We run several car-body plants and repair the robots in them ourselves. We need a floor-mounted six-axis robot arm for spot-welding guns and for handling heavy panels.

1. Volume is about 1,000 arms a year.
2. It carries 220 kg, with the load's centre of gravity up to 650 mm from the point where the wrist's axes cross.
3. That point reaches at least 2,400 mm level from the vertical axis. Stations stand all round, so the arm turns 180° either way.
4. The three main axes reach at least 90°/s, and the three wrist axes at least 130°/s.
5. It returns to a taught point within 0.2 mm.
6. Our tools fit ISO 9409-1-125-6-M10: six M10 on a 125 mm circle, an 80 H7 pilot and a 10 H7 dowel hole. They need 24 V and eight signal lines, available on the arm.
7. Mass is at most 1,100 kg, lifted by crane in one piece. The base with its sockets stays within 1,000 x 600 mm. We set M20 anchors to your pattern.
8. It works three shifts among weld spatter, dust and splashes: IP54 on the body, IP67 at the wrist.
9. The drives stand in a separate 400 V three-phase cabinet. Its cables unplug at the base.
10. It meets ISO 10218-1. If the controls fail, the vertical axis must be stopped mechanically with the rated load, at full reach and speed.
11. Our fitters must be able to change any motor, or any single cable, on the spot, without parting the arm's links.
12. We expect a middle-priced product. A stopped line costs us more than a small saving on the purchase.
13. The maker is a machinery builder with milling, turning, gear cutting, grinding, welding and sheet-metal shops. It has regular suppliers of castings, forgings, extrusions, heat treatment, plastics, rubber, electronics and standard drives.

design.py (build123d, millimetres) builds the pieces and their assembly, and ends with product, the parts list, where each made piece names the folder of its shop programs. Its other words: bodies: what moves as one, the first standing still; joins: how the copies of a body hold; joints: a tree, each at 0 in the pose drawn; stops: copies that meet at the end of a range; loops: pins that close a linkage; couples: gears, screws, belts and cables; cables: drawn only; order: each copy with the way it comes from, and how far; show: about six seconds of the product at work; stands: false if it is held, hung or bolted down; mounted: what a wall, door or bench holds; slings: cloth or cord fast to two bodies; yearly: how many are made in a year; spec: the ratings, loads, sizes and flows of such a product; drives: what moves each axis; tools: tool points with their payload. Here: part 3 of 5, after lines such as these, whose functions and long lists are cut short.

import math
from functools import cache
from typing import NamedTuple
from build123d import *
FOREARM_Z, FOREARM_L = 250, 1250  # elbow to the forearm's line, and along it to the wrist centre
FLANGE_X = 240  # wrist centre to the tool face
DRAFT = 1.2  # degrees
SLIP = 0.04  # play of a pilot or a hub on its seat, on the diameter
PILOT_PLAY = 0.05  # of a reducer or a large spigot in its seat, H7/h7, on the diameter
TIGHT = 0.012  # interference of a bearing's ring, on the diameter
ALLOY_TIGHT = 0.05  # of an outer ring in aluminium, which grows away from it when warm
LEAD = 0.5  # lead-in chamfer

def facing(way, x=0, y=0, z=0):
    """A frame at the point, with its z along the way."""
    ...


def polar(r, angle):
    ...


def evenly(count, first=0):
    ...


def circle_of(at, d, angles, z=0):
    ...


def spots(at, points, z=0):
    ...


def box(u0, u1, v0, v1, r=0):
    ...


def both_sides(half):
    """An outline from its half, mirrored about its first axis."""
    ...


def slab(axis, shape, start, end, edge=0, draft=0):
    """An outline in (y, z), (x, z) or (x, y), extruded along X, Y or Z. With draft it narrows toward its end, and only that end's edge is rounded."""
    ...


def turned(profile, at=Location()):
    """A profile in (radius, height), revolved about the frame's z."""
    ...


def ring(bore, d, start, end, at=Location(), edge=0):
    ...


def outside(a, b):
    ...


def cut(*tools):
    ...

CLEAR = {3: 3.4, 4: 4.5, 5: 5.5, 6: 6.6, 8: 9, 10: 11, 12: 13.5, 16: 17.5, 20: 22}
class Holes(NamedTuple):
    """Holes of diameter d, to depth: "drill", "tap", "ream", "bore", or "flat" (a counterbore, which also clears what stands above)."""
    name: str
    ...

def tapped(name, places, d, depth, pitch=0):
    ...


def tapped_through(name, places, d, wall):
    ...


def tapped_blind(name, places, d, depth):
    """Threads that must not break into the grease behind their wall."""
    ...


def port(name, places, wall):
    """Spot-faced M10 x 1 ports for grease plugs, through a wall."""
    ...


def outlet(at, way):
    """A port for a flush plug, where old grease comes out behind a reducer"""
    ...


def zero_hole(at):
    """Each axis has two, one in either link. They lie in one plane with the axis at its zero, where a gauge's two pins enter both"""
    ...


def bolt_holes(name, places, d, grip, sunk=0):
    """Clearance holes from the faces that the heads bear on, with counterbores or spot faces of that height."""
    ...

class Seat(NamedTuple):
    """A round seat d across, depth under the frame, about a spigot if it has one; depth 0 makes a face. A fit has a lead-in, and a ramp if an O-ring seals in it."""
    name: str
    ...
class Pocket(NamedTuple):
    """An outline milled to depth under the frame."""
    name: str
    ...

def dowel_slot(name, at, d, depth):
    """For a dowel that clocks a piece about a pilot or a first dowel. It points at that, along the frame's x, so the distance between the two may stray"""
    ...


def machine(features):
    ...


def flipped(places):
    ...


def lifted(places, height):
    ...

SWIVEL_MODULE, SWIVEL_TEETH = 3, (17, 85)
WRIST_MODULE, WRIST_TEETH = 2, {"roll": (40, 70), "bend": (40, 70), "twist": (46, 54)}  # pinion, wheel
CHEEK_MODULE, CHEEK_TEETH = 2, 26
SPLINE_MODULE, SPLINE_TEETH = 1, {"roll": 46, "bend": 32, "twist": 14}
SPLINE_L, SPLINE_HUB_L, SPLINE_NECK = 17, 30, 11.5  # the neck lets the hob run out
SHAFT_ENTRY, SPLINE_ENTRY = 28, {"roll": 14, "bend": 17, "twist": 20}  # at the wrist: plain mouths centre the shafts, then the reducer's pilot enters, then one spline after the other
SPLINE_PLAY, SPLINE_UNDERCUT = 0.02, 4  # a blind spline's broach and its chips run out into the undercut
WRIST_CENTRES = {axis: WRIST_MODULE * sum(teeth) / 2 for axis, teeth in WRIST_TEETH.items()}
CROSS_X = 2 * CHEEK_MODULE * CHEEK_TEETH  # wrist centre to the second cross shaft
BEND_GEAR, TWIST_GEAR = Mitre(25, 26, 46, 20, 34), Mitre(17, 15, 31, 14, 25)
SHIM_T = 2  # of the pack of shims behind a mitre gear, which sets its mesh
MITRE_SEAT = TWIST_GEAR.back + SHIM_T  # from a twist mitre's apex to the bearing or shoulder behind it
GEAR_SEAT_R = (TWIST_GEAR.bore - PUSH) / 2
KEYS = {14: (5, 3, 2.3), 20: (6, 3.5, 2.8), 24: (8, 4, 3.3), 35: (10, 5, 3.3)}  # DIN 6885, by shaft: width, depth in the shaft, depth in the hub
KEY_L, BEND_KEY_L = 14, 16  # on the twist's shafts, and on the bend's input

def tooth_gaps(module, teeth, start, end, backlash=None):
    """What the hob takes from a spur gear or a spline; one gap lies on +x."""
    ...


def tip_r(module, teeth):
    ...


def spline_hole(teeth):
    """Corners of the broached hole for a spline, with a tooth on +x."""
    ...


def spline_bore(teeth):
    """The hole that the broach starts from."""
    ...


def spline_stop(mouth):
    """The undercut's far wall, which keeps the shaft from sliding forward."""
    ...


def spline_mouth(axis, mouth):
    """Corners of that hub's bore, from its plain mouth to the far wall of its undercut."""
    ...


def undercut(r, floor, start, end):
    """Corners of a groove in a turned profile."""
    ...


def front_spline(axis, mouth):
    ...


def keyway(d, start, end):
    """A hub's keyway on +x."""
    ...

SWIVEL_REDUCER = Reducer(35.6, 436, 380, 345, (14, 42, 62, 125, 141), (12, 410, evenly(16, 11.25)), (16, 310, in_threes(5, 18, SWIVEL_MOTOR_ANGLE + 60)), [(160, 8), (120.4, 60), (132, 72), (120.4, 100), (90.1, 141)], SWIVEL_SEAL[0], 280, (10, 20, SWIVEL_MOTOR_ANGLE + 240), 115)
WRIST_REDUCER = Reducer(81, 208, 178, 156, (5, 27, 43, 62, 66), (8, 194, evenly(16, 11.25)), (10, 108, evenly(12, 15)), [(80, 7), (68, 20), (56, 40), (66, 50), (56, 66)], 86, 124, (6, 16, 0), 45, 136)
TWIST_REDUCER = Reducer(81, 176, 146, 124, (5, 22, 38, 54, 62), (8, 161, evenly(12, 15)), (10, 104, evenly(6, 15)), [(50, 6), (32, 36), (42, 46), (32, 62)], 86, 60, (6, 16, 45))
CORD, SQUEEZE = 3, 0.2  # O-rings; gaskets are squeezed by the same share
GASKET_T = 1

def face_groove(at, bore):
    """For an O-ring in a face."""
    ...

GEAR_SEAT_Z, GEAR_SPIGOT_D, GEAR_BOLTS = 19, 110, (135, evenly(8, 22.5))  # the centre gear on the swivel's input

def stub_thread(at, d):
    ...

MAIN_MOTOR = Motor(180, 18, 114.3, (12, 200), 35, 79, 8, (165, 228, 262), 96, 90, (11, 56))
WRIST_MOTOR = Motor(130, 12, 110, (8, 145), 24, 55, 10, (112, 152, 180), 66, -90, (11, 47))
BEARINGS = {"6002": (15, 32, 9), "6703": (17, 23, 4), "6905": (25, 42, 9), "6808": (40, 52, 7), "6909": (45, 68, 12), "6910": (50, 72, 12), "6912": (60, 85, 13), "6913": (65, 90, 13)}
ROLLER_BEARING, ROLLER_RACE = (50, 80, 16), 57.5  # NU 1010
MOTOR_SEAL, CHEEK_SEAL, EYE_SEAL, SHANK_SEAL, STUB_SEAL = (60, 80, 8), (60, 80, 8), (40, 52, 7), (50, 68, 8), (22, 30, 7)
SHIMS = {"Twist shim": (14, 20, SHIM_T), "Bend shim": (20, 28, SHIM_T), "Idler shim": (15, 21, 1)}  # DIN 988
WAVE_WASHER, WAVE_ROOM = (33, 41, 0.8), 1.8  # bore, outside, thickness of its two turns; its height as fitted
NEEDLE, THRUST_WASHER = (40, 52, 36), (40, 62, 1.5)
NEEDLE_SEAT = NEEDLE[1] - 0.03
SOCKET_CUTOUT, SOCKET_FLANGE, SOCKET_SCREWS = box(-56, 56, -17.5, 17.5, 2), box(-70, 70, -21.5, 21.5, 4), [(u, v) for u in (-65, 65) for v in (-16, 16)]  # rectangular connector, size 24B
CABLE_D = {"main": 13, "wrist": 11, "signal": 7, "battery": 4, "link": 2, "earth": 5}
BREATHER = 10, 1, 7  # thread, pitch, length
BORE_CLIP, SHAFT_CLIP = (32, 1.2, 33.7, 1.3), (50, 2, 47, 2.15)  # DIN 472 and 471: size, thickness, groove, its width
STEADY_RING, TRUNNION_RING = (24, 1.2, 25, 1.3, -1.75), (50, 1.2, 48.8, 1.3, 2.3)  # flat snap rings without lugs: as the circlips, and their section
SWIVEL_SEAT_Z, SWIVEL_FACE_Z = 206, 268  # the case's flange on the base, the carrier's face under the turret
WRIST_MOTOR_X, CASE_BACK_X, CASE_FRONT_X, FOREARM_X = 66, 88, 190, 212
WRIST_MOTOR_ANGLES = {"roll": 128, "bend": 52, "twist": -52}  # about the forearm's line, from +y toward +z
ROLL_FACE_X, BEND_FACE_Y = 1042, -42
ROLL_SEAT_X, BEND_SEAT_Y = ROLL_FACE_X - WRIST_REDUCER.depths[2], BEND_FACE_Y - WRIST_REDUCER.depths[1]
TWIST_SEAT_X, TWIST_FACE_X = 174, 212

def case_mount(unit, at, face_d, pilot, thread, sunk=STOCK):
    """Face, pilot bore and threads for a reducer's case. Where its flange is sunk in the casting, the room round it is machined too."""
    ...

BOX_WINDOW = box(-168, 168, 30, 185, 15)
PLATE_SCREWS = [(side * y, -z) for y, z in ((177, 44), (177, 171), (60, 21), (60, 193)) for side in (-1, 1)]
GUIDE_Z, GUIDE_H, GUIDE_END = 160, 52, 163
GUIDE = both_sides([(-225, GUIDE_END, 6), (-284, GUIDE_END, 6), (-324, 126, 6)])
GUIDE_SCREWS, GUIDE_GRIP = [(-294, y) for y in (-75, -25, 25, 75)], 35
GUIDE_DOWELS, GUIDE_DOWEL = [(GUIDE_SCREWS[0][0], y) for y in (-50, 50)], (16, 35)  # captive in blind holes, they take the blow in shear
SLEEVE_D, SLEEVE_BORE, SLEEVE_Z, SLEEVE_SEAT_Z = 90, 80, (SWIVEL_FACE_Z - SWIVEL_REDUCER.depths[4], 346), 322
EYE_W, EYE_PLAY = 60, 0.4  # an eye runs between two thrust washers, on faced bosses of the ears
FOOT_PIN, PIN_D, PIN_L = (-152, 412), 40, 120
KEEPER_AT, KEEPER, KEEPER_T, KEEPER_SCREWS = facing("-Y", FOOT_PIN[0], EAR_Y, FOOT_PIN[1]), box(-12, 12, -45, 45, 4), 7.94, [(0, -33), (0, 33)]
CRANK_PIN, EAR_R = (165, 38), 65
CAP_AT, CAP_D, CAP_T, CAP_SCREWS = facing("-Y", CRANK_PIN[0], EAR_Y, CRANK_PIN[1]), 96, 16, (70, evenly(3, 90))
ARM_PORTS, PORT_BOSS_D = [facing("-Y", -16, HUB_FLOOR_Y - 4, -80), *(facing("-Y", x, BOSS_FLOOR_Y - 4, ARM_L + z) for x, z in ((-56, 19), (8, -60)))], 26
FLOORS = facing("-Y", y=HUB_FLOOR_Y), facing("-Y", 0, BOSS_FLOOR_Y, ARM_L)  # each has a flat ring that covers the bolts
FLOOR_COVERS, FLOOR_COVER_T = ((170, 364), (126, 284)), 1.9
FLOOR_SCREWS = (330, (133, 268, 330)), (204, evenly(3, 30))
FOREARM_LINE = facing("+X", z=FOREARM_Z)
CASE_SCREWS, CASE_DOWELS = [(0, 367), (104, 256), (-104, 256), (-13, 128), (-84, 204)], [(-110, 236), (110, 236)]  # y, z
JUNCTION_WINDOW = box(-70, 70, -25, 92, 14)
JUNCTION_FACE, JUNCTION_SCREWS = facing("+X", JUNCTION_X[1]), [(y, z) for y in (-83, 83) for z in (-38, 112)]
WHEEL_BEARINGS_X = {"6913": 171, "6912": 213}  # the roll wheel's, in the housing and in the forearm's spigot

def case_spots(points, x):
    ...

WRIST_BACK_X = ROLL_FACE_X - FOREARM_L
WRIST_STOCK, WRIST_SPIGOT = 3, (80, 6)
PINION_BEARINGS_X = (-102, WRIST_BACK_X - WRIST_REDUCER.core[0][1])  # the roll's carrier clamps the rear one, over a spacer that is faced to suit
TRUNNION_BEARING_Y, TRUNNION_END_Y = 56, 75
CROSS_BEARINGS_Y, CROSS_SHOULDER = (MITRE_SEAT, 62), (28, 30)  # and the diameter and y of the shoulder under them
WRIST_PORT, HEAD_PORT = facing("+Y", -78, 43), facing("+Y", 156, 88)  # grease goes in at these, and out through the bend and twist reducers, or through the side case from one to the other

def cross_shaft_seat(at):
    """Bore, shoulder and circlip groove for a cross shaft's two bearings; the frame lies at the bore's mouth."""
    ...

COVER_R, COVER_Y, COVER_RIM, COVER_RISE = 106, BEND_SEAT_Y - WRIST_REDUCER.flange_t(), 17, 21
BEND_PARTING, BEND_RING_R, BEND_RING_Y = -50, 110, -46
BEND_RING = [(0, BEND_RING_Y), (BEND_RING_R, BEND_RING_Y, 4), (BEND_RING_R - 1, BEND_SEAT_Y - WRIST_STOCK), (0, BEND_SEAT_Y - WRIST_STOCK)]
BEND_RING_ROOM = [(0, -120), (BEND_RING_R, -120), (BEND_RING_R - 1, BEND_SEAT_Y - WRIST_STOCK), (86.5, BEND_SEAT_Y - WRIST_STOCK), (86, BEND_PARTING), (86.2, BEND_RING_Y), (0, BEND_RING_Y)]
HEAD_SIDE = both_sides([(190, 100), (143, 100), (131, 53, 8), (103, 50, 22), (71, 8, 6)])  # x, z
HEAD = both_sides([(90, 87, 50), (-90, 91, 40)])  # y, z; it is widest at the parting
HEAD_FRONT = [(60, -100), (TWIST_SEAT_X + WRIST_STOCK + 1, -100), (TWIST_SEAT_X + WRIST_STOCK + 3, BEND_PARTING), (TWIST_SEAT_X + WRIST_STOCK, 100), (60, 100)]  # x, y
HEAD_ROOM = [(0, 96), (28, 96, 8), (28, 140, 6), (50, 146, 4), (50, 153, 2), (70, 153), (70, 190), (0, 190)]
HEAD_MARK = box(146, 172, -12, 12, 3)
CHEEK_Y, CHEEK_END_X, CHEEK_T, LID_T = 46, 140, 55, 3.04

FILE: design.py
CHEEK_FACE, CHEEK = facing("+Y", y=CHEEK_Y), both_sides([(CHEEK_END_X - 1, 52, 14), (-52, 52, 52)])
CHEEK_SPIGOT_D, CHEEK_RING, CHEEK_GRIP = 50, 53, 42
CHEEK_SCREWS, CHEEK_DOWEL = both_sides([(106, 39), (129, 31)]), (127, 43)
LID_SCREWS = [(-43, 0), *both_sides([(-5, 43), (58, 43), (120, 46)])]
CASE_CIRCLE, CASE_ANGLES = WRIST_REDUCER.case_bolts[1:]
COVER_SCREWS, COVER_GRIP = (CASE_CIRCLE, [CASE_ANGLES[k] for k in (2, 5, 10, 13)]), 32  # from inside, through four of the holes in the reducer's flange
BEND_REDUCER = WRIST_REDUCER._replace(case_bolts=(WRIST_REDUCER.case_bolts[0], CASE_CIRCLE, [angle for angle in CASE_ANGLES if angle not in COVER_SCREWS[1]]))


@cache
def bend_skin():
    with BuildPart() as bend:
        add([slab("Y", HEAD_SIDE, BEND_PARTING, 100), slab("Y", HEAD_SIDE, BEND_PARTING, -100, 0, DRAFT)])
        add(slab("X", HEAD, 60, 200), mode=Mode.INTERSECT)
        add(slab("Z", HEAD_FRONT, -100, 100), mode=Mode.INTERSECT)
        add(slab("Y", HEAD_MARK, -80, -93, 2, 3))
        cut(slab("Z", box(0, CHEEK_END_X + 1, CHEEK_Y + WRIST_STOCK, 120), -120, 120))
        add(turned(BEND_RING, facing("+Y")))
        cut(turned(BEND_RING_ROOM, facing("+Y")))
    return bend.part


def bend_room():
    with BuildPart() as room:
        add(turned(HEAD_ROOM, facing("+X")))
        add(ring(0, CHEEK_SPIGOT_D - 6, 0, CHEEK_Y + 25, facing("+Y", CROSS_X)))
    return room.part


def bend_casting():
    return outside(bend_skin(), bend_room())


def cover_screws():
    return circle_of(facing("+Y", y=COVER_Y + COVER_GRIP), *COVER_SCREWS)


def bend_features():
    seat = facing("-Y", y=BEND_SEAT_Y)
    return [*case_mount(BEND_REDUCER, seat, 2 * BEND_RING_R + 4, BEND_RING_Y - BEND_SEAT_Y, 26, 23),
            Pocket("cheek face", CHEEK_FACE, box(58, CHEEK_END_X, -72, 72, 10)), Seat("cheek pilot", CHEEK_FACE * Pos(CROSS_X, 0), CHEEK_SPIGOT_D, 36, fit=True, above=1),
            tapped("cheek screws", spots(CHEEK_FACE, CHEEK_SCREWS), 8, 16), Holes("cheek dowel", spots(CHEEK_FACE, [CHEEK_DOWEL]), 6, 9, "ream"), *bolt_holes("cover screws", cover_screws(), 5, COVER_GRIP - WRIST_REDUCER.flange_t(), 8),
            *case_mount(TWIST_REDUCER, facing("+X", TWIST_SEAT_X), 230, 18, 17, 7), *port("grease port", [HEAD_PORT], 21),
            zero_hole(Pos(0, -56, BEND_RING_R)), zero_hole(facing("-Y", 159, -93))]


def make_bend_housing():
    with BuildPart() as bend:
        add(bend_casting())
        machine(bend_features())
    return bend.part


TRUNNION_SEAL_Y = 47
CHEEK_GEARS_Y, CHEEK_POCKET = (77, 91), box(-30, CROSS_X + 30, -30, 30, 30)
IDLER_X, IDLER_PILOT = CROSS_X / 2, 7
LID_FACE = facing("+Y", y=CHEEK_Y + CHEEK_T)


def side_case_features():
    floor, under = facing("+Y", y=TRUNNION_END_Y), facing("-Y", y=CHEEK_Y)
    stud = floor * Pos(IDLER_X, 0)
    return [Seat("trunnion bearing", under, ROLLER_BEARING[1] - ALLOY_TIGHT, TRUNNION_BEARING_Y + ROLLER_BEARING[2] - CHEEK_Y, fit=True, above=1), Seat("trunnion way", under, 72, TRUNNION_END_Y - CHEEK_Y + 1, above=1),
            Holes("dowel", flipped(spots(CHEEK_FACE, [CHEEK_DOWEL])), 6, 9, "ream"), face_groove(under * Pos(CROSS_X, 0), CHEEK_RING),
            Pocket("gear room", LID_FACE, CHEEK_POCKET, CHEEK_Y + CHEEK_T - TRUNNION_END_Y, 1), *cross_shaft_seat(floor * Pos(CROSS_X, 0)),
            Holes("stud pilot", [stud], BEARINGS["6002"][0], IDLER_PILOT, "bore"), tapped("stud screw", [stud * Pos(0, 0, -IDLER_PILOT - 1)], 6, 13),
            *bolt_holes("case screws", spots(CHEEK_FACE, CHEEK_SCREWS, CHEEK_GRIP), 8, CHEEK_GRIP, CHEEK_T - CHEEK_GRIP), tapped("lid screws", spots(LID_FACE, LID_SCREWS), 4, 9)]


def make_side_case():
    with BuildPart() as case:
        add(slab("Y", CHEEK, CHEEK_Y, CHEEK_Y + CHEEK_T))
        add(turned([(0, CROSS_SHOULDER[1]), (CHEEK_SPIGOT_D / 2 - SLIP / 2, CROSS_SHOULDER[1], -LEAD), (CHEEK_SPIGOT_D / 2 - SLIP / 2, CHEEK_Y), (0, CHEEK_Y)], facing("+Y", CROSS_X)))
        machine(side_case_features())
    return case.part


def flat_piece(shape, thickness, holes):
    """Sheet with round holes, by diameter."""
    with BuildPart() as sheet:
        add(slab("Z", shape, 0, thickness))
        for d, points in holes.items():
            with Locations(*[(u, v, thickness) for u, v in points]):
                Hole(d / 2)
    return sheet.part


def gasket(shape, window, holes):
    with BuildPart() as sheet:
        add(flat_piece(shape, GASKET_T, holes))
        cut(slab("Z", window, 0, GASKET_T))
    return sheet.part


SIDE_LID = CHEEK, LID_T, {CLEAR[4]: LID_SCREWS}
SIDE_GASKET = both_sides([(CHEEK_END_X - 1.5, 51.5, 14), (-51.5, 51.5, 51)]), box(-30, CROSS_X + 30, -30, 30, 29), SIDE_LID[2]


def make_side_lid():
    return flat_piece(*SIDE_LID)


def make_side_gasket():
    return gasket(*SIDE_GASKET)


def ring_groove(r, floor, z):
    """Corners of an O-ring's groove in a turned profile that runs upward."""
    return undercut(r, floor, z - 0.7 * CORD, z + 0.7 * CORD)


COVER_BORE_R, COVER_RING_Z = WRIST_REDUCER.pilot_d / 2 + 0.1, 13.5  # it seals on the bend reducer's tail
WRIST_COVER = [(91, 0, -LEAD), (COVER_R, 0, -LEAD), (COVER_R, COVER_RIM, 6), (50, COVER_RIM + COVER_RISE, 230), (0, COVER_RIM + COVER_RISE), (0, 26), (46, 26), (46, 20.5), (COVER_BORE_R, 20.5),
               *ring_groove(COVER_BORE_R, COVER_BORE_R + 2.2, COVER_RING_Z)[::-1], (COVER_BORE_R, 9, -LEAD), (91, 9)]
COVER_OUTLET = Pos(0, 0, COVER_RIM + COVER_RISE)


def cover_features():
    return [Holes("bolt heads", flipped(circle_of(Location(), *BEND_REDUCER.case_bolts[1:])), 14, 9, "flat"), tapped("cover screws", flipped(circle_of(Location(), *COVER_SCREWS)), 5, 10), outlet(COVER_OUTLET, 17)]


def make_wrist_cover():
    with BuildPart() as cover:
        add(turned(WRIST_COVER))
        machine(cover_features())
    return cover.part


# ISO 9409-1-125-6-M10: its bolt circle, 80 H7 pilot, 10 H7 dowel hole and 160 rim, which covers the reducer's case bolts
TOOL_FLANGE_R, TOOL_FLANGE_T, TOOL_FLANGE_GRIP = 80, FLANGE_X - TWIST_FACE_X, 17
TOOL_CIRCLE, TOOL_PILOT = 125, (80, 8)
TOOL_FLANGE = [(0, -5), (25 - SLIP / 2, -5, -LEAD), (25 - SLIP / 2, 0), (TOOL_FLANGE_R, 0, -1), (TOOL_FLANGE_R, TOOL_FLANGE_T, 3), (TOOL_PILOT[0] / 2, TOOL_FLANGE_T, -LEAD), (TOOL_PILOT[0] / 2, TOOL_FLANGE_T - TOOL_PILOT[1]), (0, TOOL_FLANGE_T - TOOL_PILOT[1])]
FLANGE_OUTLET_Z = 11
FLANGE_OUTLET = Rot(0, 0, 112.5) * facing("+X", TOOL_FLANGE_R, 0, FLANGE_OUTLET_Z)  # in the rim, so that the tool may stay on


def tool_flange_features():
    face = Pos(0, 0, TOOL_FLANGE_T)
    return [*bolt_holes("carrier bolts", TWIST_REDUCER.carrier_holes(Location(), TOOL_FLANGE_GRIP), 10, TOOL_FLANGE_GRIP, TOOL_FLANGE_T - TOOL_FLANGE_GRIP),
            tapped("tool bolts", circle_of(face, TOOL_CIRCLE, evenly(6, 30)), 10, 17), Holes("tool dowel", circle_of(face, TOOL_CIRCLE, [0]), 10, 12, "ream"),
            TWIST_REDUCER.dowel_slot(Location()), zero_hole(facing("-X", -TOOL_FLANGE_R, 0, TOOL_FLANGE_T / 2)),
            outlet(FLANGE_OUTLET, TOOL_FLANGE_R + 4), Holes("grease way", [facing("-Z", z=TOOL_FLANGE[0][1])], 7, FLANGE_OUTLET_Z - TOOL_FLANGE[0][1])]


def make_tool_flange():
    with BuildPart() as flange:
        add(turned(TOOL_FLANGE))
        machine(tool_flange_features())
    return flange.part


# ---------------------------------------------------------------- swivel gearing and cable sleeve
CENTRE_GEAR_W, CENTRE_WEB_T = 30, 14
CENTRE_GEAR = [(GEAR_SPIGOT_D / 2, 0, -LEAD), (tip_r(SWIVEL_MODULE, SWIVEL_TEETH[1]), 0), (tip_r(SWIVEL_MODULE, SWIVEL_TEETH[1]), CENTRE_GEAR_W), (110, CENTRE_GEAR_W, -1), (110, CENTRE_WEB_T, 2), (GEAR_SPIGOT_D / 2, CENTRE_WEB_T)]
SWIVEL_PINION_Z, SWIVEL_PINION_SEAT = (106, 140), 131  # from the motor's face: its teeth, and the end screw's head
SWIVEL_PINION_FLOOR = MAIN_MOTOR.shaft_l + 0.5
SWIVEL_PINION_CONE = [(MOTOR_SEAL[0] / 2, 73), (27, 83)]  # 17 degrees: it opens the seal's lip as the pinion goes in, teeth first
SWIVEL_KEYWAY_END, KEYWAY_UNDERCUT = MAIN_MOTOR.key[1] + 1, 8  # the broach and its chips run out into the undercut
SWIVEL_PINION = [(MAIN_MOTOR.shaft_d / 2, MAIN_MOTOR.shoulder, -LEAD), (MOTOR_SEAL[0] / 2, MAIN_MOTOR.shoulder, -1.5), *SWIVEL_PINION_CONE, (21.5, 83), (21.5, SWIVEL_PINION_Z[0]),
                 *[(tip_r(SWIVEL_MODULE, SWIVEL_TEETH[0]), z) for z in SWIVEL_PINION_Z], (7.5, SWIVEL_PINION_Z[1]), (7.5, SWIVEL_PINION_SEAT), (4.5, SWIVEL_PINION_SEAT), (4.5, SWIVEL_PINION_FLOOR), (MAIN_MOTOR.shaft_d / 2, SWIVEL_PINION_FLOOR),
                 *undercut(MAIN_MOTOR.shaft_d / 2, 21.5, SWIVEL_KEYWAY_END + KEYWAY_UNDERCUT, SWIVEL_KEYWAY_END)]
SLEEVE_RINGS_Z, SLEEVE_R = (146, 334), (SLEEVE_D - PILOT_PLAY) / 2  # an O-ring at each end keeps the grease from the harness
SLEEVE_BODY_D, SLEEVE_FOOT_Z = 94, SWIVEL_FACE_Z - SWIVEL_REDUCER.core[-2][1]  # it stands on the carrier, and the turret keeps it down
SLEEVE = [(SLEEVE_BORE / 2, SLEEVE_Z[0], 1.5), (SLEEVE_R, SLEEVE_Z[0], -1), *ring_groove(SLEEVE_R, 42.6, SLEEVE_RINGS_Z[0]), (SLEEVE_R, SLEEVE_FOOT_Z), (SLEEVE_BODY_D / 2, SLEEVE_FOOT_Z), (SLEEVE_BODY_D / 2, SLEEVE_SEAT_Z - 0.3),
          (SLEEVE_R, SLEEVE_SEAT_Z - 0.3), *ring_groove(SLEEVE_R, 42.6, SLEEVE_RINGS_Z[1]), (SLEEVE_R, SLEEVE_Z[1] - 1, -1), (SLEEVE_BORE / 2, SLEEVE_Z[1] - 1, 1.5)]


def centre_gear_holes():
    return bolt_holes("gear bolts", circle_of(Location(), *GEAR_BOLTS, CENTRE_WEB_T), 8, CENTRE_WEB_T)


def make_centre_gear():
    with BuildPart() as gear:
        add(turned(CENTRE_GEAR))
        cut(*tooth_gaps(SWIVEL_MODULE, SWIVEL_TEETH[1], 0, CENTRE_GEAR_W))
        machine(centre_gear_holes())
    return gear.part


def make_swivel_pinion():
    with BuildPart() as pinion:
        add(turned(SWIVEL_PINION))
        cut(*tooth_gaps(SWIVEL_MODULE, SWIVEL_TEETH[0], *SWIVEL_PINION_Z))
        cut(keyway(MAIN_MOTOR.shaft_d, MAIN_MOTOR.shoulder, SWIVEL_KEYWAY_END))
    return pinion.part


def make_cable_sleeve():
    return turned(SLEEVE)


# ---------------------------------------------------------------- the swivel's stop: the dog pushes the greased slider along its guide, so that both buffers lie past 180 degrees
SLIDER, SLIDER_H, SLIDER_TRAVEL, SLIDER_PLAY = box(-276, -232, -30, 30, 5), 42, 46, 0.3
NOSE_X, NOSE_SIZE, NOSE_H = -252, (28, 40), 77  # it is stronger than the buffers
# A buffer is a cup of mild steel. It springs back from a bump at teaching speed; in a crash it folds, and is renewed.
BUFFER_D, BUFFER_WALL, BUFFER_H, BUFFER_FLOOR, BUFFER_STROKE, BUFFER_SPIGOT = 30, 5, 75, 3, 44, 16
SLIDE_END = SLIDER[2][1] + SLIDER_TRAVEL + BUFFER_H
GUIDE_WALL = GUIDE_END - SLIDE_END
BUFFER_THREAD = tapped_through("buffer screw", [facing("-Z", z=LEAD - GUIDE_WALL)], 8, GUIDE_WALL + BUFFER_FLOOR)
SWIVEL_BUFFERS = [facing(way, (SLIDER[0][0] + SLIDER[1][0]) / 2, side * SLIDE_END, SLIDER_H / 2) for way, side in (("+Y", -1), ("-Y", 1))]


def nose_plan(play=0, travel=0):
    across, along = (size / 2 + play for size in NOSE_SIZE)
    return box(NOSE_X - across, NOSE_X + across, -along - travel, along + travel, 6 + play)


def guide_features():
    way = box(SLIDER[0][0] - SLIDER_PLAY, SLIDER[1][0] + SLIDER_PLAY, -SLIDE_END, SLIDE_END, 5.2)
    return [Pocket("slide way", facing("-Z"), way, SLIDER_H + SLIDER_PLAY, 1), Pocket("slot", Pos(0, 0, GUIDE_H), nose_plan(1, SLIDER_TRAVEL + BUFFER_STROKE), GUIDE_H - SLIDER_H + 1, 1),
            *bolt_holes("stop screws", spots(Pos(0, 0, GUIDE_GRIP), GUIDE_SCREWS), 16, GUIDE_GRIP, GUIDE_H - GUIDE_GRIP), Holes("stop dowels", flipped(spots(Location(), GUIDE_DOWELS)), GUIDE_DOWEL[0], GUIDE_DOWEL[1] / 2, "ream"),
            Holes("buffer seats", flipped(lifted(SWIVEL_BUFFERS, -GUIDE_WALL)), BUFFER_SPIGOT, GUIDE_WALL + 1)]


def buffer_profile():
    r, spigot, hole, foot = BUFFER_D / 2, BUFFER_SPIGOT / 2 - 0.1, BUFFER_THREAD.drilled()[0] / 2, LEAD - GUIDE_WALL
    return [(hole, foot), (spigot, foot, -LEAD), (spigot, 0), (r, 0, -LEAD), (r, BUFFER_H, -1.5), (r - BUFFER_WALL, BUFFER_H), (r - BUFFER_WALL, BUFFER_FLOOR), (hole, BUFFER_FLOOR)]


@cache
def make_buffer():
    """The chamfer at its mouth starts the first fold."""
    with BuildPart() as buffer:
        add(turned(buffer_profile()))
        cut(BUFFER_THREAD)
    return buffer.part

def make_stop_guide():
    with BuildPart() as guide:
        add(slab("Z", GUIDE, 0, GUIDE_H))
        machine(guide_features())
    return guide.part


def make_stop_slider():
    with BuildPart() as slider:
        add(slab("Z", SLIDER, 0, SLIDER_H))
        add(slab("Z", nose_plan(), SLIDER_H, NOSE_H))
        chamfer(slider.edges().group_by(Axis.Z)[-1], LEAD)
    return slider.part


# ---------------------------------------------------------------- balancer: a bought nitrogen spring, z from the foot's eye toward the arm
BALANCER_LENGTHS = (515, 685)  # between the eyes, shut and open; the arm uses 530 to 678 between its hard stops
EYE_D, TUBE_D, TUBE_L, ROD_D, PISTON = 88, 92, 395, 40, (70, 30)
TUBE_NOSE = (82, 32)  # diameter and length of the gland's end, over which the bellows' folds close
TUBE_SEAM, CHARGE_PORT = (-126, -123), Rot(0, 0, -20) * facing("-Y", 0, -TUBE_D / 2, -109)  # where the end cap joins the tube, and the sunk cap of its charging valve
COLLAR_Z, BELLOWS_END, BELLOWS_WAVES, BELLOWS_WALL, BELLOWS_R = (85, 105), 320, 6, 2, (48.5, 57)
VENTS = spots(facing("-Z", z=COLLAR_Z[0]), [(-36, 0), (36, 0)])  # the bellows breathes a litre a stroke through the collar, at 0.02 bar
PIN = [(0, 0), (PIN_D / 2 - SLIP / 2, 0, -1), (PIN_D / 2 - SLIP / 2, -PIN_L, -1.5), (0, -PIN_L)]
CAP_GRIPS = (5.5, 9.5)  # under the middle screw, and under the three round it
PIN_CAP = [(5.5, 0), (CAP_D / 2, 0, -LEAD), (CAP_D / 2, CAP_T, 3), (9, CAP_T), (9, CAP_GRIPS[0]), (5.5, CAP_GRIPS[0])]
PIN_KEEPER = KEEPER, KEEPER_T, {CLEAR[10]: [(0, 0)], CLEAR[8]: KEEPER_SCREWS}


def nipple_at(side):
    return facing(side + "X", float(side + "1") * (EYE_D / 2 - 1))


def eye_bore(side):
    """The bearing is pressed up to a land, and a seal up to each; grease comes in by a nipple on that side."""
    r, land = NEEDLE_SEAT / 2, NEEDLE[2] / 2
    bore = turned([(0, -EYE_W / 2), (r + 1, -EYE_W / 2), (r, 1 - EYE_W / 2), (r, land), (r - 2, land), (r - 2, land + 2), (r, land + 2), (r, EYE_W / 2 - 1), (r + 1, EYE_W / 2), (0, EYE_W / 2)], facing("+Y"))
    return bore, Holes("nipple face", [nipple_at(side)], 12, 0, "flat", 2), Holes("nipple", [nipple_at(side)], 6, 8, "tap", pitch=1, way=20)


def eye():
    return ring(0, EYE_D, -EYE_W / 2, EYE_W / 2, facing("+Y"), 8)


def collar_vents():
    return Holes("vents", VENTS, BREATHER[0], 10, "tap", pitch=BREATHER[1], way=COLLAR_Z[1] - COLLAR_Z[0] + 1)


def make_gas_spring_rod():
    piston = BALANCER_LENGTHS[1] - TUBE_L + 30
    with BuildPart() as rod:
        add(eye())
        add(turned([(0, 30), (23, 30), (23, COLLAR_Z[0], 5), (TUBE_D / 2, COLLAR_Z[0], -1), (TUBE_D / 2, COLLAR_Z[1], -1), (ROD_D / 2, COLLAR_Z[1]), (ROD_D / 2, piston),
                    (PISTON[0] / 2 - 0.05, piston), (PISTON[0] / 2 - 0.05, piston + PISTON[1]), (0, piston + PISTON[1])]))
        machine([*eye_bore("-"), collar_vents()])
    return rod.part


def make_gas_spring_tube():
    """Its eye is the origin."""
    gland = 30 - TUBE_L
    end = gland + PISTON[1] + BALANCER_LENGTHS[1] - BALANCER_LENGTHS[0]
    nose = [(TUBE_NOSE[0] / 2, -TUBE_L, -2), (TUBE_NOSE[0] / 2, TUBE_NOSE[1] - TUBE_L, 2), (TUBE_D / 2, TUBE_NOSE[1] - TUBE_L, 2)]
    with BuildPart() as tube:
        add(eye())
        add(turned([(ROD_D / 2 + 0.05, -TUBE_L), *nose, (TUBE_D / 2, -88, 12), (28, -70), (28, -30), (0, -30), (0, -100), (30, -100), (30, end), (PISTON[0] / 2, end), (PISTON[0] / 2, gland), (ROD_D / 2 + 0.05, gland)]))
        machine(eye_bore("+"))
        cut(ring(TUBE_D - 3, TUBE_D + 1, *TUBE_SEAM), ring(0, 18, -2, 1, CHARGE_PORT), ring(13, 18, -6, 0, CHARGE_PORT))
    return tube.part


@cache
def make_needle_bearing():
    return ring(NEEDLE[0], NEEDLE[1], -NEEDLE[2] / 2, NEEDLE[2] / 2, edge=-0.6)


def bellows_side(wall):
    """The inside of the bellows, or with its wall the outside: a cuff that is stretched onto the rod's collar, the folds, and a cuff that is stretched onto the tube."""
    first, last = COLLAR_Z[1] + 2, BELLOWS_END - 20
    step = (last - first) / (2 * BELLOWS_WAVES)
    folds = [(BELLOWS_R[k % 2] - BELLOWS_WALL + 1.15 * wall, first + k * step, 6 + (wall if k % 2 else -wall)) for k in range(1, 2 * BELLOWS_WAVES)]
    cuff = TUBE_D / 2 + (wall or -0.4)
    return [(cuff, COLLAR_Z[0] + 2), (cuff, first, 6 - wall), *folds, (cuff, last, 6 - wall), (cuff, BELLOWS_END)]


def make_bellows():
    return turned(bellows_side(BELLOWS_WALL) + bellows_side(0)[::-1])


@cache
def make_hose_clip():
    bore = TUBE_D + 2 * BELLOWS_WALL
    with BuildPart() as clip:
        add(ring(bore, bore + 1.6, -4.5, 4.5))
        add(slab("Y", box(bore / 2 + 0.3, bore / 2 + 10, -6, 6, 4), -10, 10))
    return clip.part


def pin_thread():
    return tapped("end screw", [Location()], 10, 23)


@cache
def make_balancer_pin():
    with BuildPart() as pin:
        add(turned(PIN))
        cut(pin_thread())
    return pin.part


def cap_holes():
    return bolt_holes("cap screws", circle_of(Location(), *CAP_SCREWS, CAP_GRIPS[1]), 6, CAP_GRIPS[1], CAP_T - CAP_GRIPS[1])


def make_pin_cap():
    with BuildPart() as cap:
        add(turned(PIN_CAP))
        machine(cap_holes())
    return cap.part


def make_pin_keeper():
    return flat_piece(*PIN_KEEPER)


# ---------------------------------------------------------------- the wrist's drives behind the elbow: z runs along the forearm's line, from the elbow
MOTOR_PLATE, PLATE_GRIP = [(-134, 403, 8), (134, 403, 8), (134, 97, 8), (-28, 97, 14), (-42, 168, 20), (-104, 190, 14), (-134, 224, 14)], 7  # y, z
PLATE_PORTS = [(-48, 250), (-22, 188)]
GEAR_PLANES = {"twist": (100, 118), "bend": (121, 140), "roll": (143, 162)}
PLATE_BEARING_X = CASE_BACK_X - BEARINGS["6905"][2]  # it slides in the plate, and a wave spring presses it and all three wheels forward, with more than they and their shafts weigh
PINION_HUB_R, PINION_FLOOR = 22, WRIST_MOTOR.shaft_l + 1
WHEEL_SPLINES = {"twist": 100, "bend": 163, "roll": 198}  # where each begins
# Each wheel has two bearings: the roll wheel's stand in the housing and the forearm, the bend wheel's in the roll wheel, the twist wheel's in the plate and the bend wheel.
WHEEL_JOURNALS = {"twist": [("6905", PLATE_BEARING_X), ("6905", GEAR_PLANES["bend"][0])], "bend": [("6909", GEAR_PLANES["roll"][0]), ("6808", 186)], "roll": list(WHEEL_BEARINGS_X.items())}  # bearing, and where it begins
WHEEL_BORES = {"twist": [], "bend": WHEEL_JOURNALS["twist"][1:], "roll": WHEEL_JOURNALS["bend"]}
SHANK_END, STUB_END = -230, -198  # from the wrist centre
SHAFT_FLOAT = 2  # from the start of a wheel's spline to its shaft
SHAFT_MOUTHS = {"roll": ROLL_FACE_X - WRIST_REDUCER.depths[4], "bend": FOREARM_L + SHANK_END, "twist": FOREARM_L + STUB_END}
SHAFTS = {axis: (*sizes, SHAFT_MOUTHS[axis] + SHAFT_ENTRY - WHEEL_SPLINES[axis] - SHAFT_FLOAT) for axis, sizes in {"roll": (48, 38), "bend": (34, 22), "twist": (BEARINGS["6703"][0] - SLIP / 2, 0)}.items()}  # outside, bore, length
STEADY_DEPTH = 190  # a bearing in each end of the bend shaft carries the twist shaft: it runs at 3,020 rpm at most, and the pair whirls near 5,000
STEADIES_X = [WHEEL_SPLINES["bend"] + SHAFT_FLOAT + z for z in (STEADY_DEPTH - BEARINGS["6703"][2], SHAFTS["bend"][2] - STEADY_DEPTH)]
BEND_SHAFT_ENDS, STEADY_GROOVE = [facing("-Z"), facing("+Z", z=SHAFTS["bend"][2])], (3, 3 + STEADY_RING[3])
STEADY_SLEEVE = 23.81, 1.2, STEADY_DEPTH - BEARINGS["6703"][2] - STEADY_GROOVE[1] - 0.3  # 15/16 inch tube, its wall and length: behind a snap ring, it keeps the bearing's outer ring in its seat


def plate_features():
    middles = [polar(WRIST_CENTRES[axis], angle) for axis, angle in WRIST_MOTOR_ANGLES.items()]
    motors, bearing = case_spots([(y, FOREARM_Z + z) for y, z in middles], WRIST_MOTOR_X), FOREARM_LINE * Pos(0, 0, CASE_BACK_X)
    thickness, (locating, clocking) = CASE_BACK_X - WRIST_MOTOR_X, flipped(case_spots(CASE_DOWELS, CASE_BACK_X))
    return [Seat("bearing seat", bearing, BEARINGS["6905"][1] + TIGHT, BEARINGS["6905"][2] + WAVE_ROOM, fit=True, above=1),
            Holes("dowel", [locating], 8, 10, "ream"), dowel_slot("dowel slot", clocking, 8, 10),
            *(Seat("pinion way", at, 2 * tip_r(WRIST_MODULE, teeth) + 2, thickness + 1, above=1) for at, (teeth, _) in zip(motors, WRIST_TEETH.values())),
            *(Seat("motor pilot", at, WRIST_MOTOR.pilot_d, 5, fit=True, above=1) for at in motors),
            tapped_blind("motor bolts", [hole for at in motors for hole in WRIST_MOTOR.holes(at)], WRIST_MOTOR.bolts[0], 15),
            *bolt_holes("plate screws", case_spots(CASE_SCREWS, CASE_BACK_X - PLATE_GRIP), 10, PLATE_GRIP, thickness - PLATE_GRIP), *port("grease ports", case_spots(PLATE_PORTS, WRIST_MOTOR_X + 1), thickness)]


def make_motor_plate():
    with BuildPart() as plate:
        add(slab("X", MOTOR_PLATE, WRIST_MOTOR_X, CASE_BACK_X))
        machine(plate_features())
    return plate.part


def wheel_seats(axis):
    """A wheel's bearing seats: diameter, from, to, and whether it is a bore. The inner rings are pressed on, and the outer ones slide in."""
    journals = [(BEARINGS[number][0] + TIGHT, x, x + BEARINGS[number][2], False) for number, x in WHEEL_JOURNALS[axis]]
    return journals + [(BEARINGS[number][1] + TIGHT, x, x + BEARINGS[number][2] + 0.5 * k, True) for k, (number, x) in enumerate(WHEEL_BORES[axis])]


def wheel_profile(axis):
    (back, front), spline, bore, tip = GEAR_PLANES[axis], WHEEL_SPLINES[axis], spline_bore(SPLINE_TEETH[axis]) / 2, tip_r(WRIST_MODULE, WRIST_TEETH[axis][1])
    (d, start, end, _), (nose, first, last, _), *bores = wheel_seats(axis)
    if axis == "twist":
        return [(tip, back), (tip, front), (15, front, 1), (15, first), (nose / 2, first), (nose / 2, last, -LEAD), (bore, last, -LEAD), (bore, spline), (8.5, spline), (8.5, start), (d / 2, start, -LEAD), (d / 2, end), (15, end), (15, back, 1)]
    collar, hub, mouth = d / 2 + 4, d / 2 - 0.5, spline + SPLINE_HUB_L
    outer = [(tip, back), (tip, front), (collar, front, 1), (collar, start), (d / 2, start), (d / 2, end), (hub, end), (hub, first), (nose / 2, first), (nose / 2, mouth, -LEAD), (bore, mouth, -LEAD), (bore, spline)]
    relief, inner = bore + 2.6, []  # the relief lets the broach run out
    for (seat, near, far, _), behind in zip(bores[::-1], (relief, bores[-1][0] / 2 + 1)):
        inner += [(behind, far), (seat / 2, far), (seat / 2, near, -LEAD)] + [(seat / 2 + 1, near)] * (near > back)
    return [*outer, (relief, spline), *inner]


def wheel(axis):
    with BuildPart() as gear:
        add(turned(wheel_profile(axis)))
        cut(*tooth_gaps(WRIST_MODULE, WRIST_TEETH[axis][1], *GEAR_PLANES[axis]))
        cut(slab("Z", spline_hole(SPLINE_TEETH[axis]), WHEEL_SPLINES[axis], WHEEL_SPLINES[axis] + SPLINE_HUB_L))
    return gear.part


def pinion_teeth(axis):
    """From the motor's face."""
    return [x - WRIST_MOTOR_X for x in GEAR_PLANES[axis]]


def pinion_profile(axis):
    (back, front), tip, bore = pinion_teeth(axis), tip_r(WRIST_MODULE, WRIST_TEETH[axis][0]), WRIST_MOTOR.shaft_d / 2
    nose = [(16, front), (16, PINION_FLOOR, 0.6)] if front > PINION_FLOOR else [(PINION_HUB_R, front, 1), (PINION_HUB_R, PINION_FLOOR, -1)]
    return [(bore, WRIST_MOTOR.shoulder, -LEAD), (PINION_HUB_R, WRIST_MOTOR.shoulder, -1), (PINION_HUB_R, back, 2), (tip, back), (tip, front), *nose, (bore, PINION_FLOOR)]


def pinion(axis):
    with BuildPart() as gear:
        add(turned(pinion_profile(axis)))
        cut(*tooth_gaps(WRIST_MODULE, WRIST_TEETH[axis][0], *pinion_teeth(axis)))
        cut(keyway(WRIST_MOTOR.shaft_d, WRIST_MOTOR.shoulder, PINION_FLOOR))
    return gear.part


def shaft_profile(axis):
    (d, bore, length), teeth = SHAFTS[axis], SPLINE_TEETH[axis]
    tip, neck = tip_r(SPLINE_MODULE, teeth) - 0.1, SPLINE_MODULE * (teeth / 2 - 1.35)
    way = STEADY_RING[0] / 2
    mouth = [(bore / 2, 8), (way, 8), *undercut(way, STEADY_RING[2] / 2, *STEADY_GROOVE[::-1]), (way, 0, -LEAD)] if axis == "bend" else [(bore / 2, 0)]
    end = [*mouth, (tip, 0, -LEAD), (tip, SPLINE_L), (neck, SPLINE_L), (neck, SPLINE_L + SPLINE_NECK), (d / 2, SPLINE_L + SPLINE_NECK, 0 if bore else tip - d / 2)]
    return end + [(r, length - z, *size) for r, z, *size in end[::-1]]


def shaft(axis):
    with BuildPart() as tube:
        add(turned(shaft_profile(axis)))
        for start in (0, SHAFTS[axis][2] - SPLINE_L):
            cut(*tooth_gaps(SPLINE_MODULE, SPLINE_TEETH[axis], start, start + SPLINE_L, SPLINE_PLAY))
    return tube.part


def make_roll_wheel():
    return wheel("roll")


def make_bend_wheel():
    return wheel("bend")


def make_twist_wheel():
    return wheel("twist")


def make_roll_pinion():
    return pinion("roll")


def make_bend_pinion():
    return pinion("bend")


def make_twist_pinion():
    return pinion("twist")


def make_roll_shaft():
    return shaft("roll")


def steady_seats():
    _, d, width = BEARINGS["6703"]
    return [Holes("ways", BEND_SHAFT_ENDS, STEADY_RING[0], STEADY_DEPTH - width), Holes("bearing seats", BEND_SHAFT_ENDS, d - 0.01, STEADY_DEPTH, "ream")]


@cache
def make_steady_sleeve():
    d, wall, length = STEADY_SLEEVE
    return ring(d - 2 * wall, d, -length, 0)


def make_bend_shaft():
    with BuildPart() as tube:
        add(shaft("bend"))
        machine(steady_seats())
    return tube.part


def make_twist_shaft():
    return shaft("twist")


# ---------------------------------------------------------------- gearing in the wrist
JOURNAL_R = BEARINGS["6002"][0] / 2 - SLIP / 4
STUB_BEARINGS_Z = [-MITRE_SEAT - BEARINGS["6002"][2] - span for span in (0, 40)]
STUB_SPACER = box(7.55, 9.5, STUB_BEARINGS_Z[1] + BEARINGS["6002"][2], STUB_BEARINGS_Z[0])
SHANK_SEAL_Z, STUB_SEAL_Z = WRIST_BACK_X - WRIST_REDUCER.core[1][1], STUB_END + 4  # these two keep the wrist's grease out of the long shafts
SHANK_R, SHANK_CLIP_Z, SHANK_SPLINE_END = (BEARINGS["6910"][0] + TIGHT) / 2, PINION_BEARINGS_X[1], spline_stop(SHANK_END) + 2
SHANK_MITRE = [*BEND_GEAR._replace(hub_d=56).rim(), (28, PINION_BEARINGS_X[0] + 12), (SHANK_R, PINION_BEARINGS_X[0] + 12), (SHANK_R, SHANK_CLIP_Z), (SHAFT_CLIP[2] / 2, SHANK_CLIP_Z), (SHAFT_CLIP[2] / 2, SHANK_CLIP_Z - SHAFT_CLIP[3]),
               (SHANK_R, SHANK_CLIP_Z - SHAFT_CLIP[3]), (SHANK_R, SHANK_END, -1.5), *spline_mouth("bend", SHANK_END), (spline_bore(SPLINE_TEETH["bend"]) / 2, SHANK_SPLINE_END), (STUB_SEAL[1] / 2, SHANK_SPLINE_END + 1),
               (STUB_SEAL[1] / 2, STUB_SEAL_Z + STUB_SEAL[2]), (12.5, STUB_SEAL_Z + STUB_SEAL[2]), (12.5, STUB_BEARINGS_Z[1]), (16, STUB_BEARINGS_Z[1]),
               (16, -MITRE_SEAT), (BORE_CLIP[2] / 2, -MITRE_SEAT), (BORE_CLIP[2] / 2, BORE_CLIP[3] - MITRE_SEAT), (16, BORE_CLIP[3] - MITRE_SEAT), (16, -BEND_GEAR.front, -LEAD)]
STUB_NOSE, STUB_STEP, STUB_FLOOR = -TWIST_GEAR.front - 0.5, -MITRE_SEAT - 0.2, spline_stop(STUB_END) + 4
TWIST_STUB = [(0, STUB_NOSE), (GEAR_SEAT_R, STUB_NOSE, -LEAD), (GEAR_SEAT_R, STUB_STEP), (JOURNAL_R, STUB_STEP - LEAD), (JOURNAL_R, STUB_BEARINGS_Z[1]), (9.5, STUB_BEARINGS_Z[1]), (9.5, STUB_BEARINGS_Z[1] - 3),
              (STUB_SEAL[0] / 2, STUB_BEARINGS_Z[1] - 3), (STUB_SEAL[0] / 2, STUB_END, -1), *spline_mouth("twist", STUB_END), (spline_bore(SPLINE_TEETH["twist"]) / 2, STUB_FLOOR), (0, STUB_FLOOR)]
CROSS_CLIP_Y, CROSS_COLLAR = CROSS_BEARINGS_Y[1] + BEARINGS["6002"][2], (CROSS_BEARINGS_Y[0] + BEARINGS["6002"][2], CROSS_BEARINGS_Y[1])
CROSS_ENDS, CROSS_STEPS = (-STUB_NOSE, CHEEK_GEARS_Y[1] - 0.5), (-STUB_STEP, CROSS_CLIP_Y - 0.2)
STUB_KEY_Z, CROSS_KEYS_Y = STUB_NOSE - 1 - KEY_L, (CROSS_ENDS[0] + 1, CROSS_ENDS[1] - 2 - KEY_L)
CROSS_SHAFT = [(0, CROSS_ENDS[0]), (GEAR_SEAT_R, CROSS_ENDS[0], -LEAD), (GEAR_SEAT_R, CROSS_STEPS[0]), (JOURNAL_R, CROSS_STEPS[0] + LEAD), (JOURNAL_R, CROSS_COLLAR[0]), (9.5, CROSS_COLLAR[0]), (9.5, CROSS_COLLAR[1]),
               (JOURNAL_R, CROSS_COLLAR[1]), (JOURNAL_R, CROSS_STEPS[1] - LEAD), (GEAR_SEAT_R, CROSS_STEPS[1]), (GEAR_SEAT_R, CROSS_ENDS[1], -LEAD), (0, CROSS_ENDS[1])]
CHEEK_TIPS, CHEEK_HUB_Y = [(tip_r(CHEEK_MODULE, CHEEK_TEETH), y) for y in CHEEK_GEARS_Y], CROSS_CLIP_Y + SHIM_T  # the shims hold each hub clear of the circlip's lugs
CHEEK_GEAR = [(TWIST_GEAR.bore / 2, CHEEK_HUB_Y, -LEAD), (12.5, CHEEK_HUB_Y), (12.5, CHEEK_GEARS_Y[0], 1), *CHEEK_TIPS, (TWIST_GEAR.bore / 2, CHEEK_GEARS_Y[1])]
IDLER_BEARINGS_Y = [TRUNNION_END_Y + SHIMS["Idler shim"][2] + k * BEARINGS["6002"][2] for k in (0, 1)]
IDLER_TOP, IDLER_BORE, IDLER_HEAD_Y = IDLER_BEARINGS_Y[1] + BEARINGS["6002"][2], BEARINGS["6002"][1] - TIGHT, 91
IDLER = [(IDLER_BORE / 2, CHEEK_GEARS_Y[0], -LEAD), *CHEEK_TIPS, (20, CHEEK_GEARS_Y[1], 1), (20, IDLER_TOP + 2, -LEAD), (14, IDLER_TOP + 2), (14, IDLER_TOP), (IDLER_BORE / 2, IDLER_TOP)]
IDLER_STUD = [(3.3, TRUNNION_END_Y - IDLER_PILOT + 0.5), (JOURNAL_R, TRUNNION_END_Y - IDLER_PILOT + 0.5, -LEAD), (JOURNAL_R, IDLER_TOP), (10, IDLER_TOP), (10, IDLER_TOP + 3, -LEAD), (5.5, IDLER_TOP + 3), (5.5, IDLER_HEAD_Y), (3.3, IDLER_HEAD_Y)]
SPACER = box(33, BEARINGS["6910"][1] / 2 - 0.1, PINION_BEARINGS_X[1] + BEARINGS["6910"][2], PINION_BEARINGS_X[0], -LEAD)


def mitre_profile(gear):
    return [*gear.rim(), (gear.hub_d / 2, -gear.back), (gear.bore / 2, -gear.back, -LEAD), (gear.bore / 2, -gear.front)]


def keyed_mitre(gear):
    with BuildPart() as mitre:
        add(turned(mitre_profile(gear)))
        cut(*gear.gaps())
        cut(keyway(gear.bore, -gear.back, -gear.front))
    return mitre.part


def make_bend_mitre():
    return keyed_mitre(BEND_GEAR)


@cache
def make_twist_mitre():
    return keyed_mitre(TWIST_GEAR)


def make_shank_mitre():
    """Drives the bend; the twist stub runs inside it."""
    with BuildPart() as mitre:
        add(turned(SHANK_MITRE))
        cut(*BEND_GEAR.gaps())
        cut(front_spline("bend", SHANK_END))
    return mitre.part


def key_seat(start):
    width, depth, _ = KEYS[TWIST_GEAR.bore]
    return Pocket("key seat", facing("+X", TWIST_GEAR.bore / 2), box(-width / 2, width / 2, start, start + KEY_L, width / 2), depth, 1)


def make_twist_stub():
    with BuildPart() as stub:
        add(turned(TWIST_STUB))
        cut(stub_thread(Pos(0, 0, STUB_NOSE), TWIST_GEAR.bore), key_seat(STUB_KEY_Z))
        cut(front_spline("twist", STUB_END))
    return stub.part


@cache
def make_cross_shaft():
    with BuildPart() as cross:
        add(turned(CROSS_SHAFT))
        cut(stub_thread(facing("-Z", z=CROSS_ENDS[0]), TWIST_GEAR.bore), stub_thread(Pos(0, 0, CROSS_ENDS[1]), TWIST_GEAR.bore))
        machine(map(key_seat, CROSS_KEYS_Y))
    return cross.part


@cache
def make_cheek_gear():
    with BuildPart() as gear:
        add(turned(CHEEK_GEAR))
        cut(*tooth_gaps(CHEEK_MODULE, CHEEK_TEETH, *CHEEK_GEARS_Y))
        cut(keyway(TWIST_GEAR.bore, CHEEK_HUB_Y, CHEEK_GEARS_Y[1]))
    return gear.part


def make_idler_gear():
    with BuildPart() as gear:
        add(turned(IDLER))
        cut(*tooth_gaps(CHEEK_MODULE, CHEEK_TEETH, *CHEEK_GEARS_Y))
    return gear.part


def make_idler_stud():
    return turned(IDLER_STUD)


def make_stub_spacer():
    return turned(STUB_SPACER)


def make_bearing_spacer():
    return turned(SPACER)


# ---------------------------------------------------------------- lids, connector plate and battery board
JUNCTION_LID = box(-93, 93, -48, 122, 6), LID_T, {CLEAR[5]: JUNCTION_SCREWS}
SOCKET_SPOTS, BOARD_SPOT = [(80, -66), (-80, -66), (80, -144)], (-80, -146)  # in the order of SOCKET_MODULES
BOARD, BOARD_T, BOARD_HOLES = box(-55, 55, -28, 28, 3), 1.6, [(u, v) for u in (-50, 50) for v in (-23, 23)]
BOARD_PLUG, CELL_SPOTS, CELL_PEGS = (46, 0), [(12, 11), (12, -11)], [(-2.75, -6), (-49.25, 6)]  # two AA holders
BATTERY_WINDOW, BATTERY_SCREWS = box(-58, 58, -31, 31, 4), [(u, v) for u in (-67, 67) for v in (-28, 28)]  # the board comes out on its lid
BATTERY_LID = box(-75, 75, -38, 38, 6), LID_T, {CLEAR[4]: BATTERY_SCREWS}
CONNECTOR_T = 4.76
CONNECTOR_PLATE = box(-188, 188, -203, -11, 8), CONNECTOR_T, {CLEAR[6]: PLATE_SCREWS}
PLATE_THREADS = [(u + a, v + b) for middles, screws in ((SOCKET_SPOTS, SOCKET_SCREWS), ([BOARD_SPOT], BATTERY_SCREWS)) for u, v in middles for a, b in screws]  # M4
JUNCTION_GASKET = JUNCTION_LID[0], JUNCTION_WINDOW, JUNCTION_LID[2]
CONNECTOR_GASKET = CONNECTOR_PLATE[0], [(y, -z, r) for y, z, r in BOX_WINDOW], CONNECTOR_PLATE[2]
BATTERY_GASKET = BATTERY_LID[0], BATTERY_WINDOW, BATTERY_LID[2]


def floor_cover(k, notches):
    """A flat ring in a pocket of the lower arm, notched round the bosses there."""
    with BuildPart() as cover:
        with BuildSketch():
            Circle(FLOOR_COVERS[k][1] / 2)
            Circle(FLOOR_COVERS[k][0] / 2, mode=Mode.SUBTRACT)
            for at, d in notches:
                spot = Vector(*tuple((FLOORS[k].inverse() * at).position)[:2])
                with Locations(spot * (1.1 if spot.length > sum(FLOOR_COVERS[k]) / 4 else 0.9)):
                    SlotCenterToCenter(0.2 * spot.length, d + 2, math.degrees(math.atan2(spot.Y, spot.X)), mode=Mode.SUBTRACT)
            with Locations(*circle_of(Location(), *FLOOR_SCREWS[k])):
                Circle(CLEAR[4] / 2, mode=Mode.SUBTRACT)
        extrude(amount=FLOOR_COVER_T)
    return cover.part


def make_hub_cover():
    return floor_cover(0, [(ARM_PORTS[0], PORT_BOSS_D), (CAP_AT, 2 * EAR_R - 24)])


def make_boss_cover():
    return floor_cover(1, [(at, PORT_BOSS_D) for at in ARM_PORTS[1:]])


def make_junction_lid():
    return flat_piece(*JUNCTION_LID)


def make_connector_plate():
    with BuildPart() as plate:
        add(flat_piece(*CONNECTOR_PLATE[:2], CONNECTOR_PLATE[2] | {4: PLATE_THREADS}))
        cut(*(Pos(*spot) * slab("Z", SOCKET_CUTOUT, 0, CONNECTOR_T) for spot in SOCKET_SPOTS))
        cut(Pos(*BOARD_SPOT) * slab("Z", BATTERY_WINDOW, 0, CONNECTOR_T))
    return plate.part


def make_battery_lid():
    return flat_piece(*BATTERY_LID[:2], BATTERY_LID[2] | {3: BOARD_HOLES})


def make_junction_gasket():
    return gasket(*JUNCTION_GASKET)


def make_connector_gasket():
    return gasket(*CONNECTOR_GASKET)


def make_battery_gasket():
    return gasket(*BATTERY_GASKET)


def make_battery_board():
    """Keeps the encoders' turn counts while the controller is off."""
    return flat_piece(BOARD, BOARD_T, {3.2: BOARD_HOLES, 2.64: [(u + a, v + b) for u, v in CELL_SPOTS for a, b in CELL_PEGS]})


# ---------------------------------------------------------------- rubber inserts that hold each cable where the harness is clamped; a finished cable is pressed in sideways, through its slit
INSERT_L, INSERT_SQUEEZE, INSERT_SLIT = 30, 2, 1  # the squeeze, on the diameter, shuts the slits and grips the cables
LEADS = {  # kind of cable; its place in the whole harness, and in the trunk that goes on from the turret to the elbow
    "swivel power": ("main", (-18, 1), None), "swivel signal": ("signal", (-17, 13), None), "shoulder power": ("main", (17.5, -5), None), "shoulder signal": ("signal", (20, 6.5), None),
    "elbow power": ("main", (-5, 9), (-9.5, 8)), "elbow signal": ("signal", (-3, 21), (0, 15.5)), "roll power": ("wrist", (4, -9.5), (11, -8)), "roll signal": ("signal", (4.5, -20.5), (2.5, -15)),
    "bend power": ("wrist", (9, 6), (3.5, 3)), "bend signal": ("signal", (6, 20), (8.5, 13)), "twist power": ("wrist", (-9.5, -10.5), (-5, -7)), "twist signal": ("signal", (13, -16.5), (15, 2.5)),
    "tool": ("signal", (-4.5, -20.5), (-15, -3))}
SLITS_TO = {"roll power": "roll signal"}, {"bend power": "bend signal"}  # in each insert one inner hole opens into its neighbour, and all others to the rim


def insert(bore, column):
    r, taper = (bore + INSERT_SQUEEZE) / 2, INSERT_L / 2 * math.tan(math.radians(DRAFT))
    with BuildPart() as rubber:
        add(turned([(0, -INSERT_L / 2), (r - taper, -INSERT_L / 2), (r, 0), (r - taper, INSERT_L / 2), (0, INSERT_L / 2)]))
        holes = {name: Vector(places[column]) for name, (_, *places) in LEADS.items() if places[column]}
        with BuildSketch():
            for name, hole in holes.items():
                end = holes[SLITS_TO[column][name]] if name in SLITS_TO[column] else hole.normalized() * bore
                SlotCenterPoint((hole + end) / 2, end, INSERT_SLIT)
                with Locations(hole):
                    Circle(CABLE_D[LEADS[name][0]] / 2)
        extrude(amount=INSERT_L, both=True, mode=Mode.SUBTRACT)
    return rubber.part
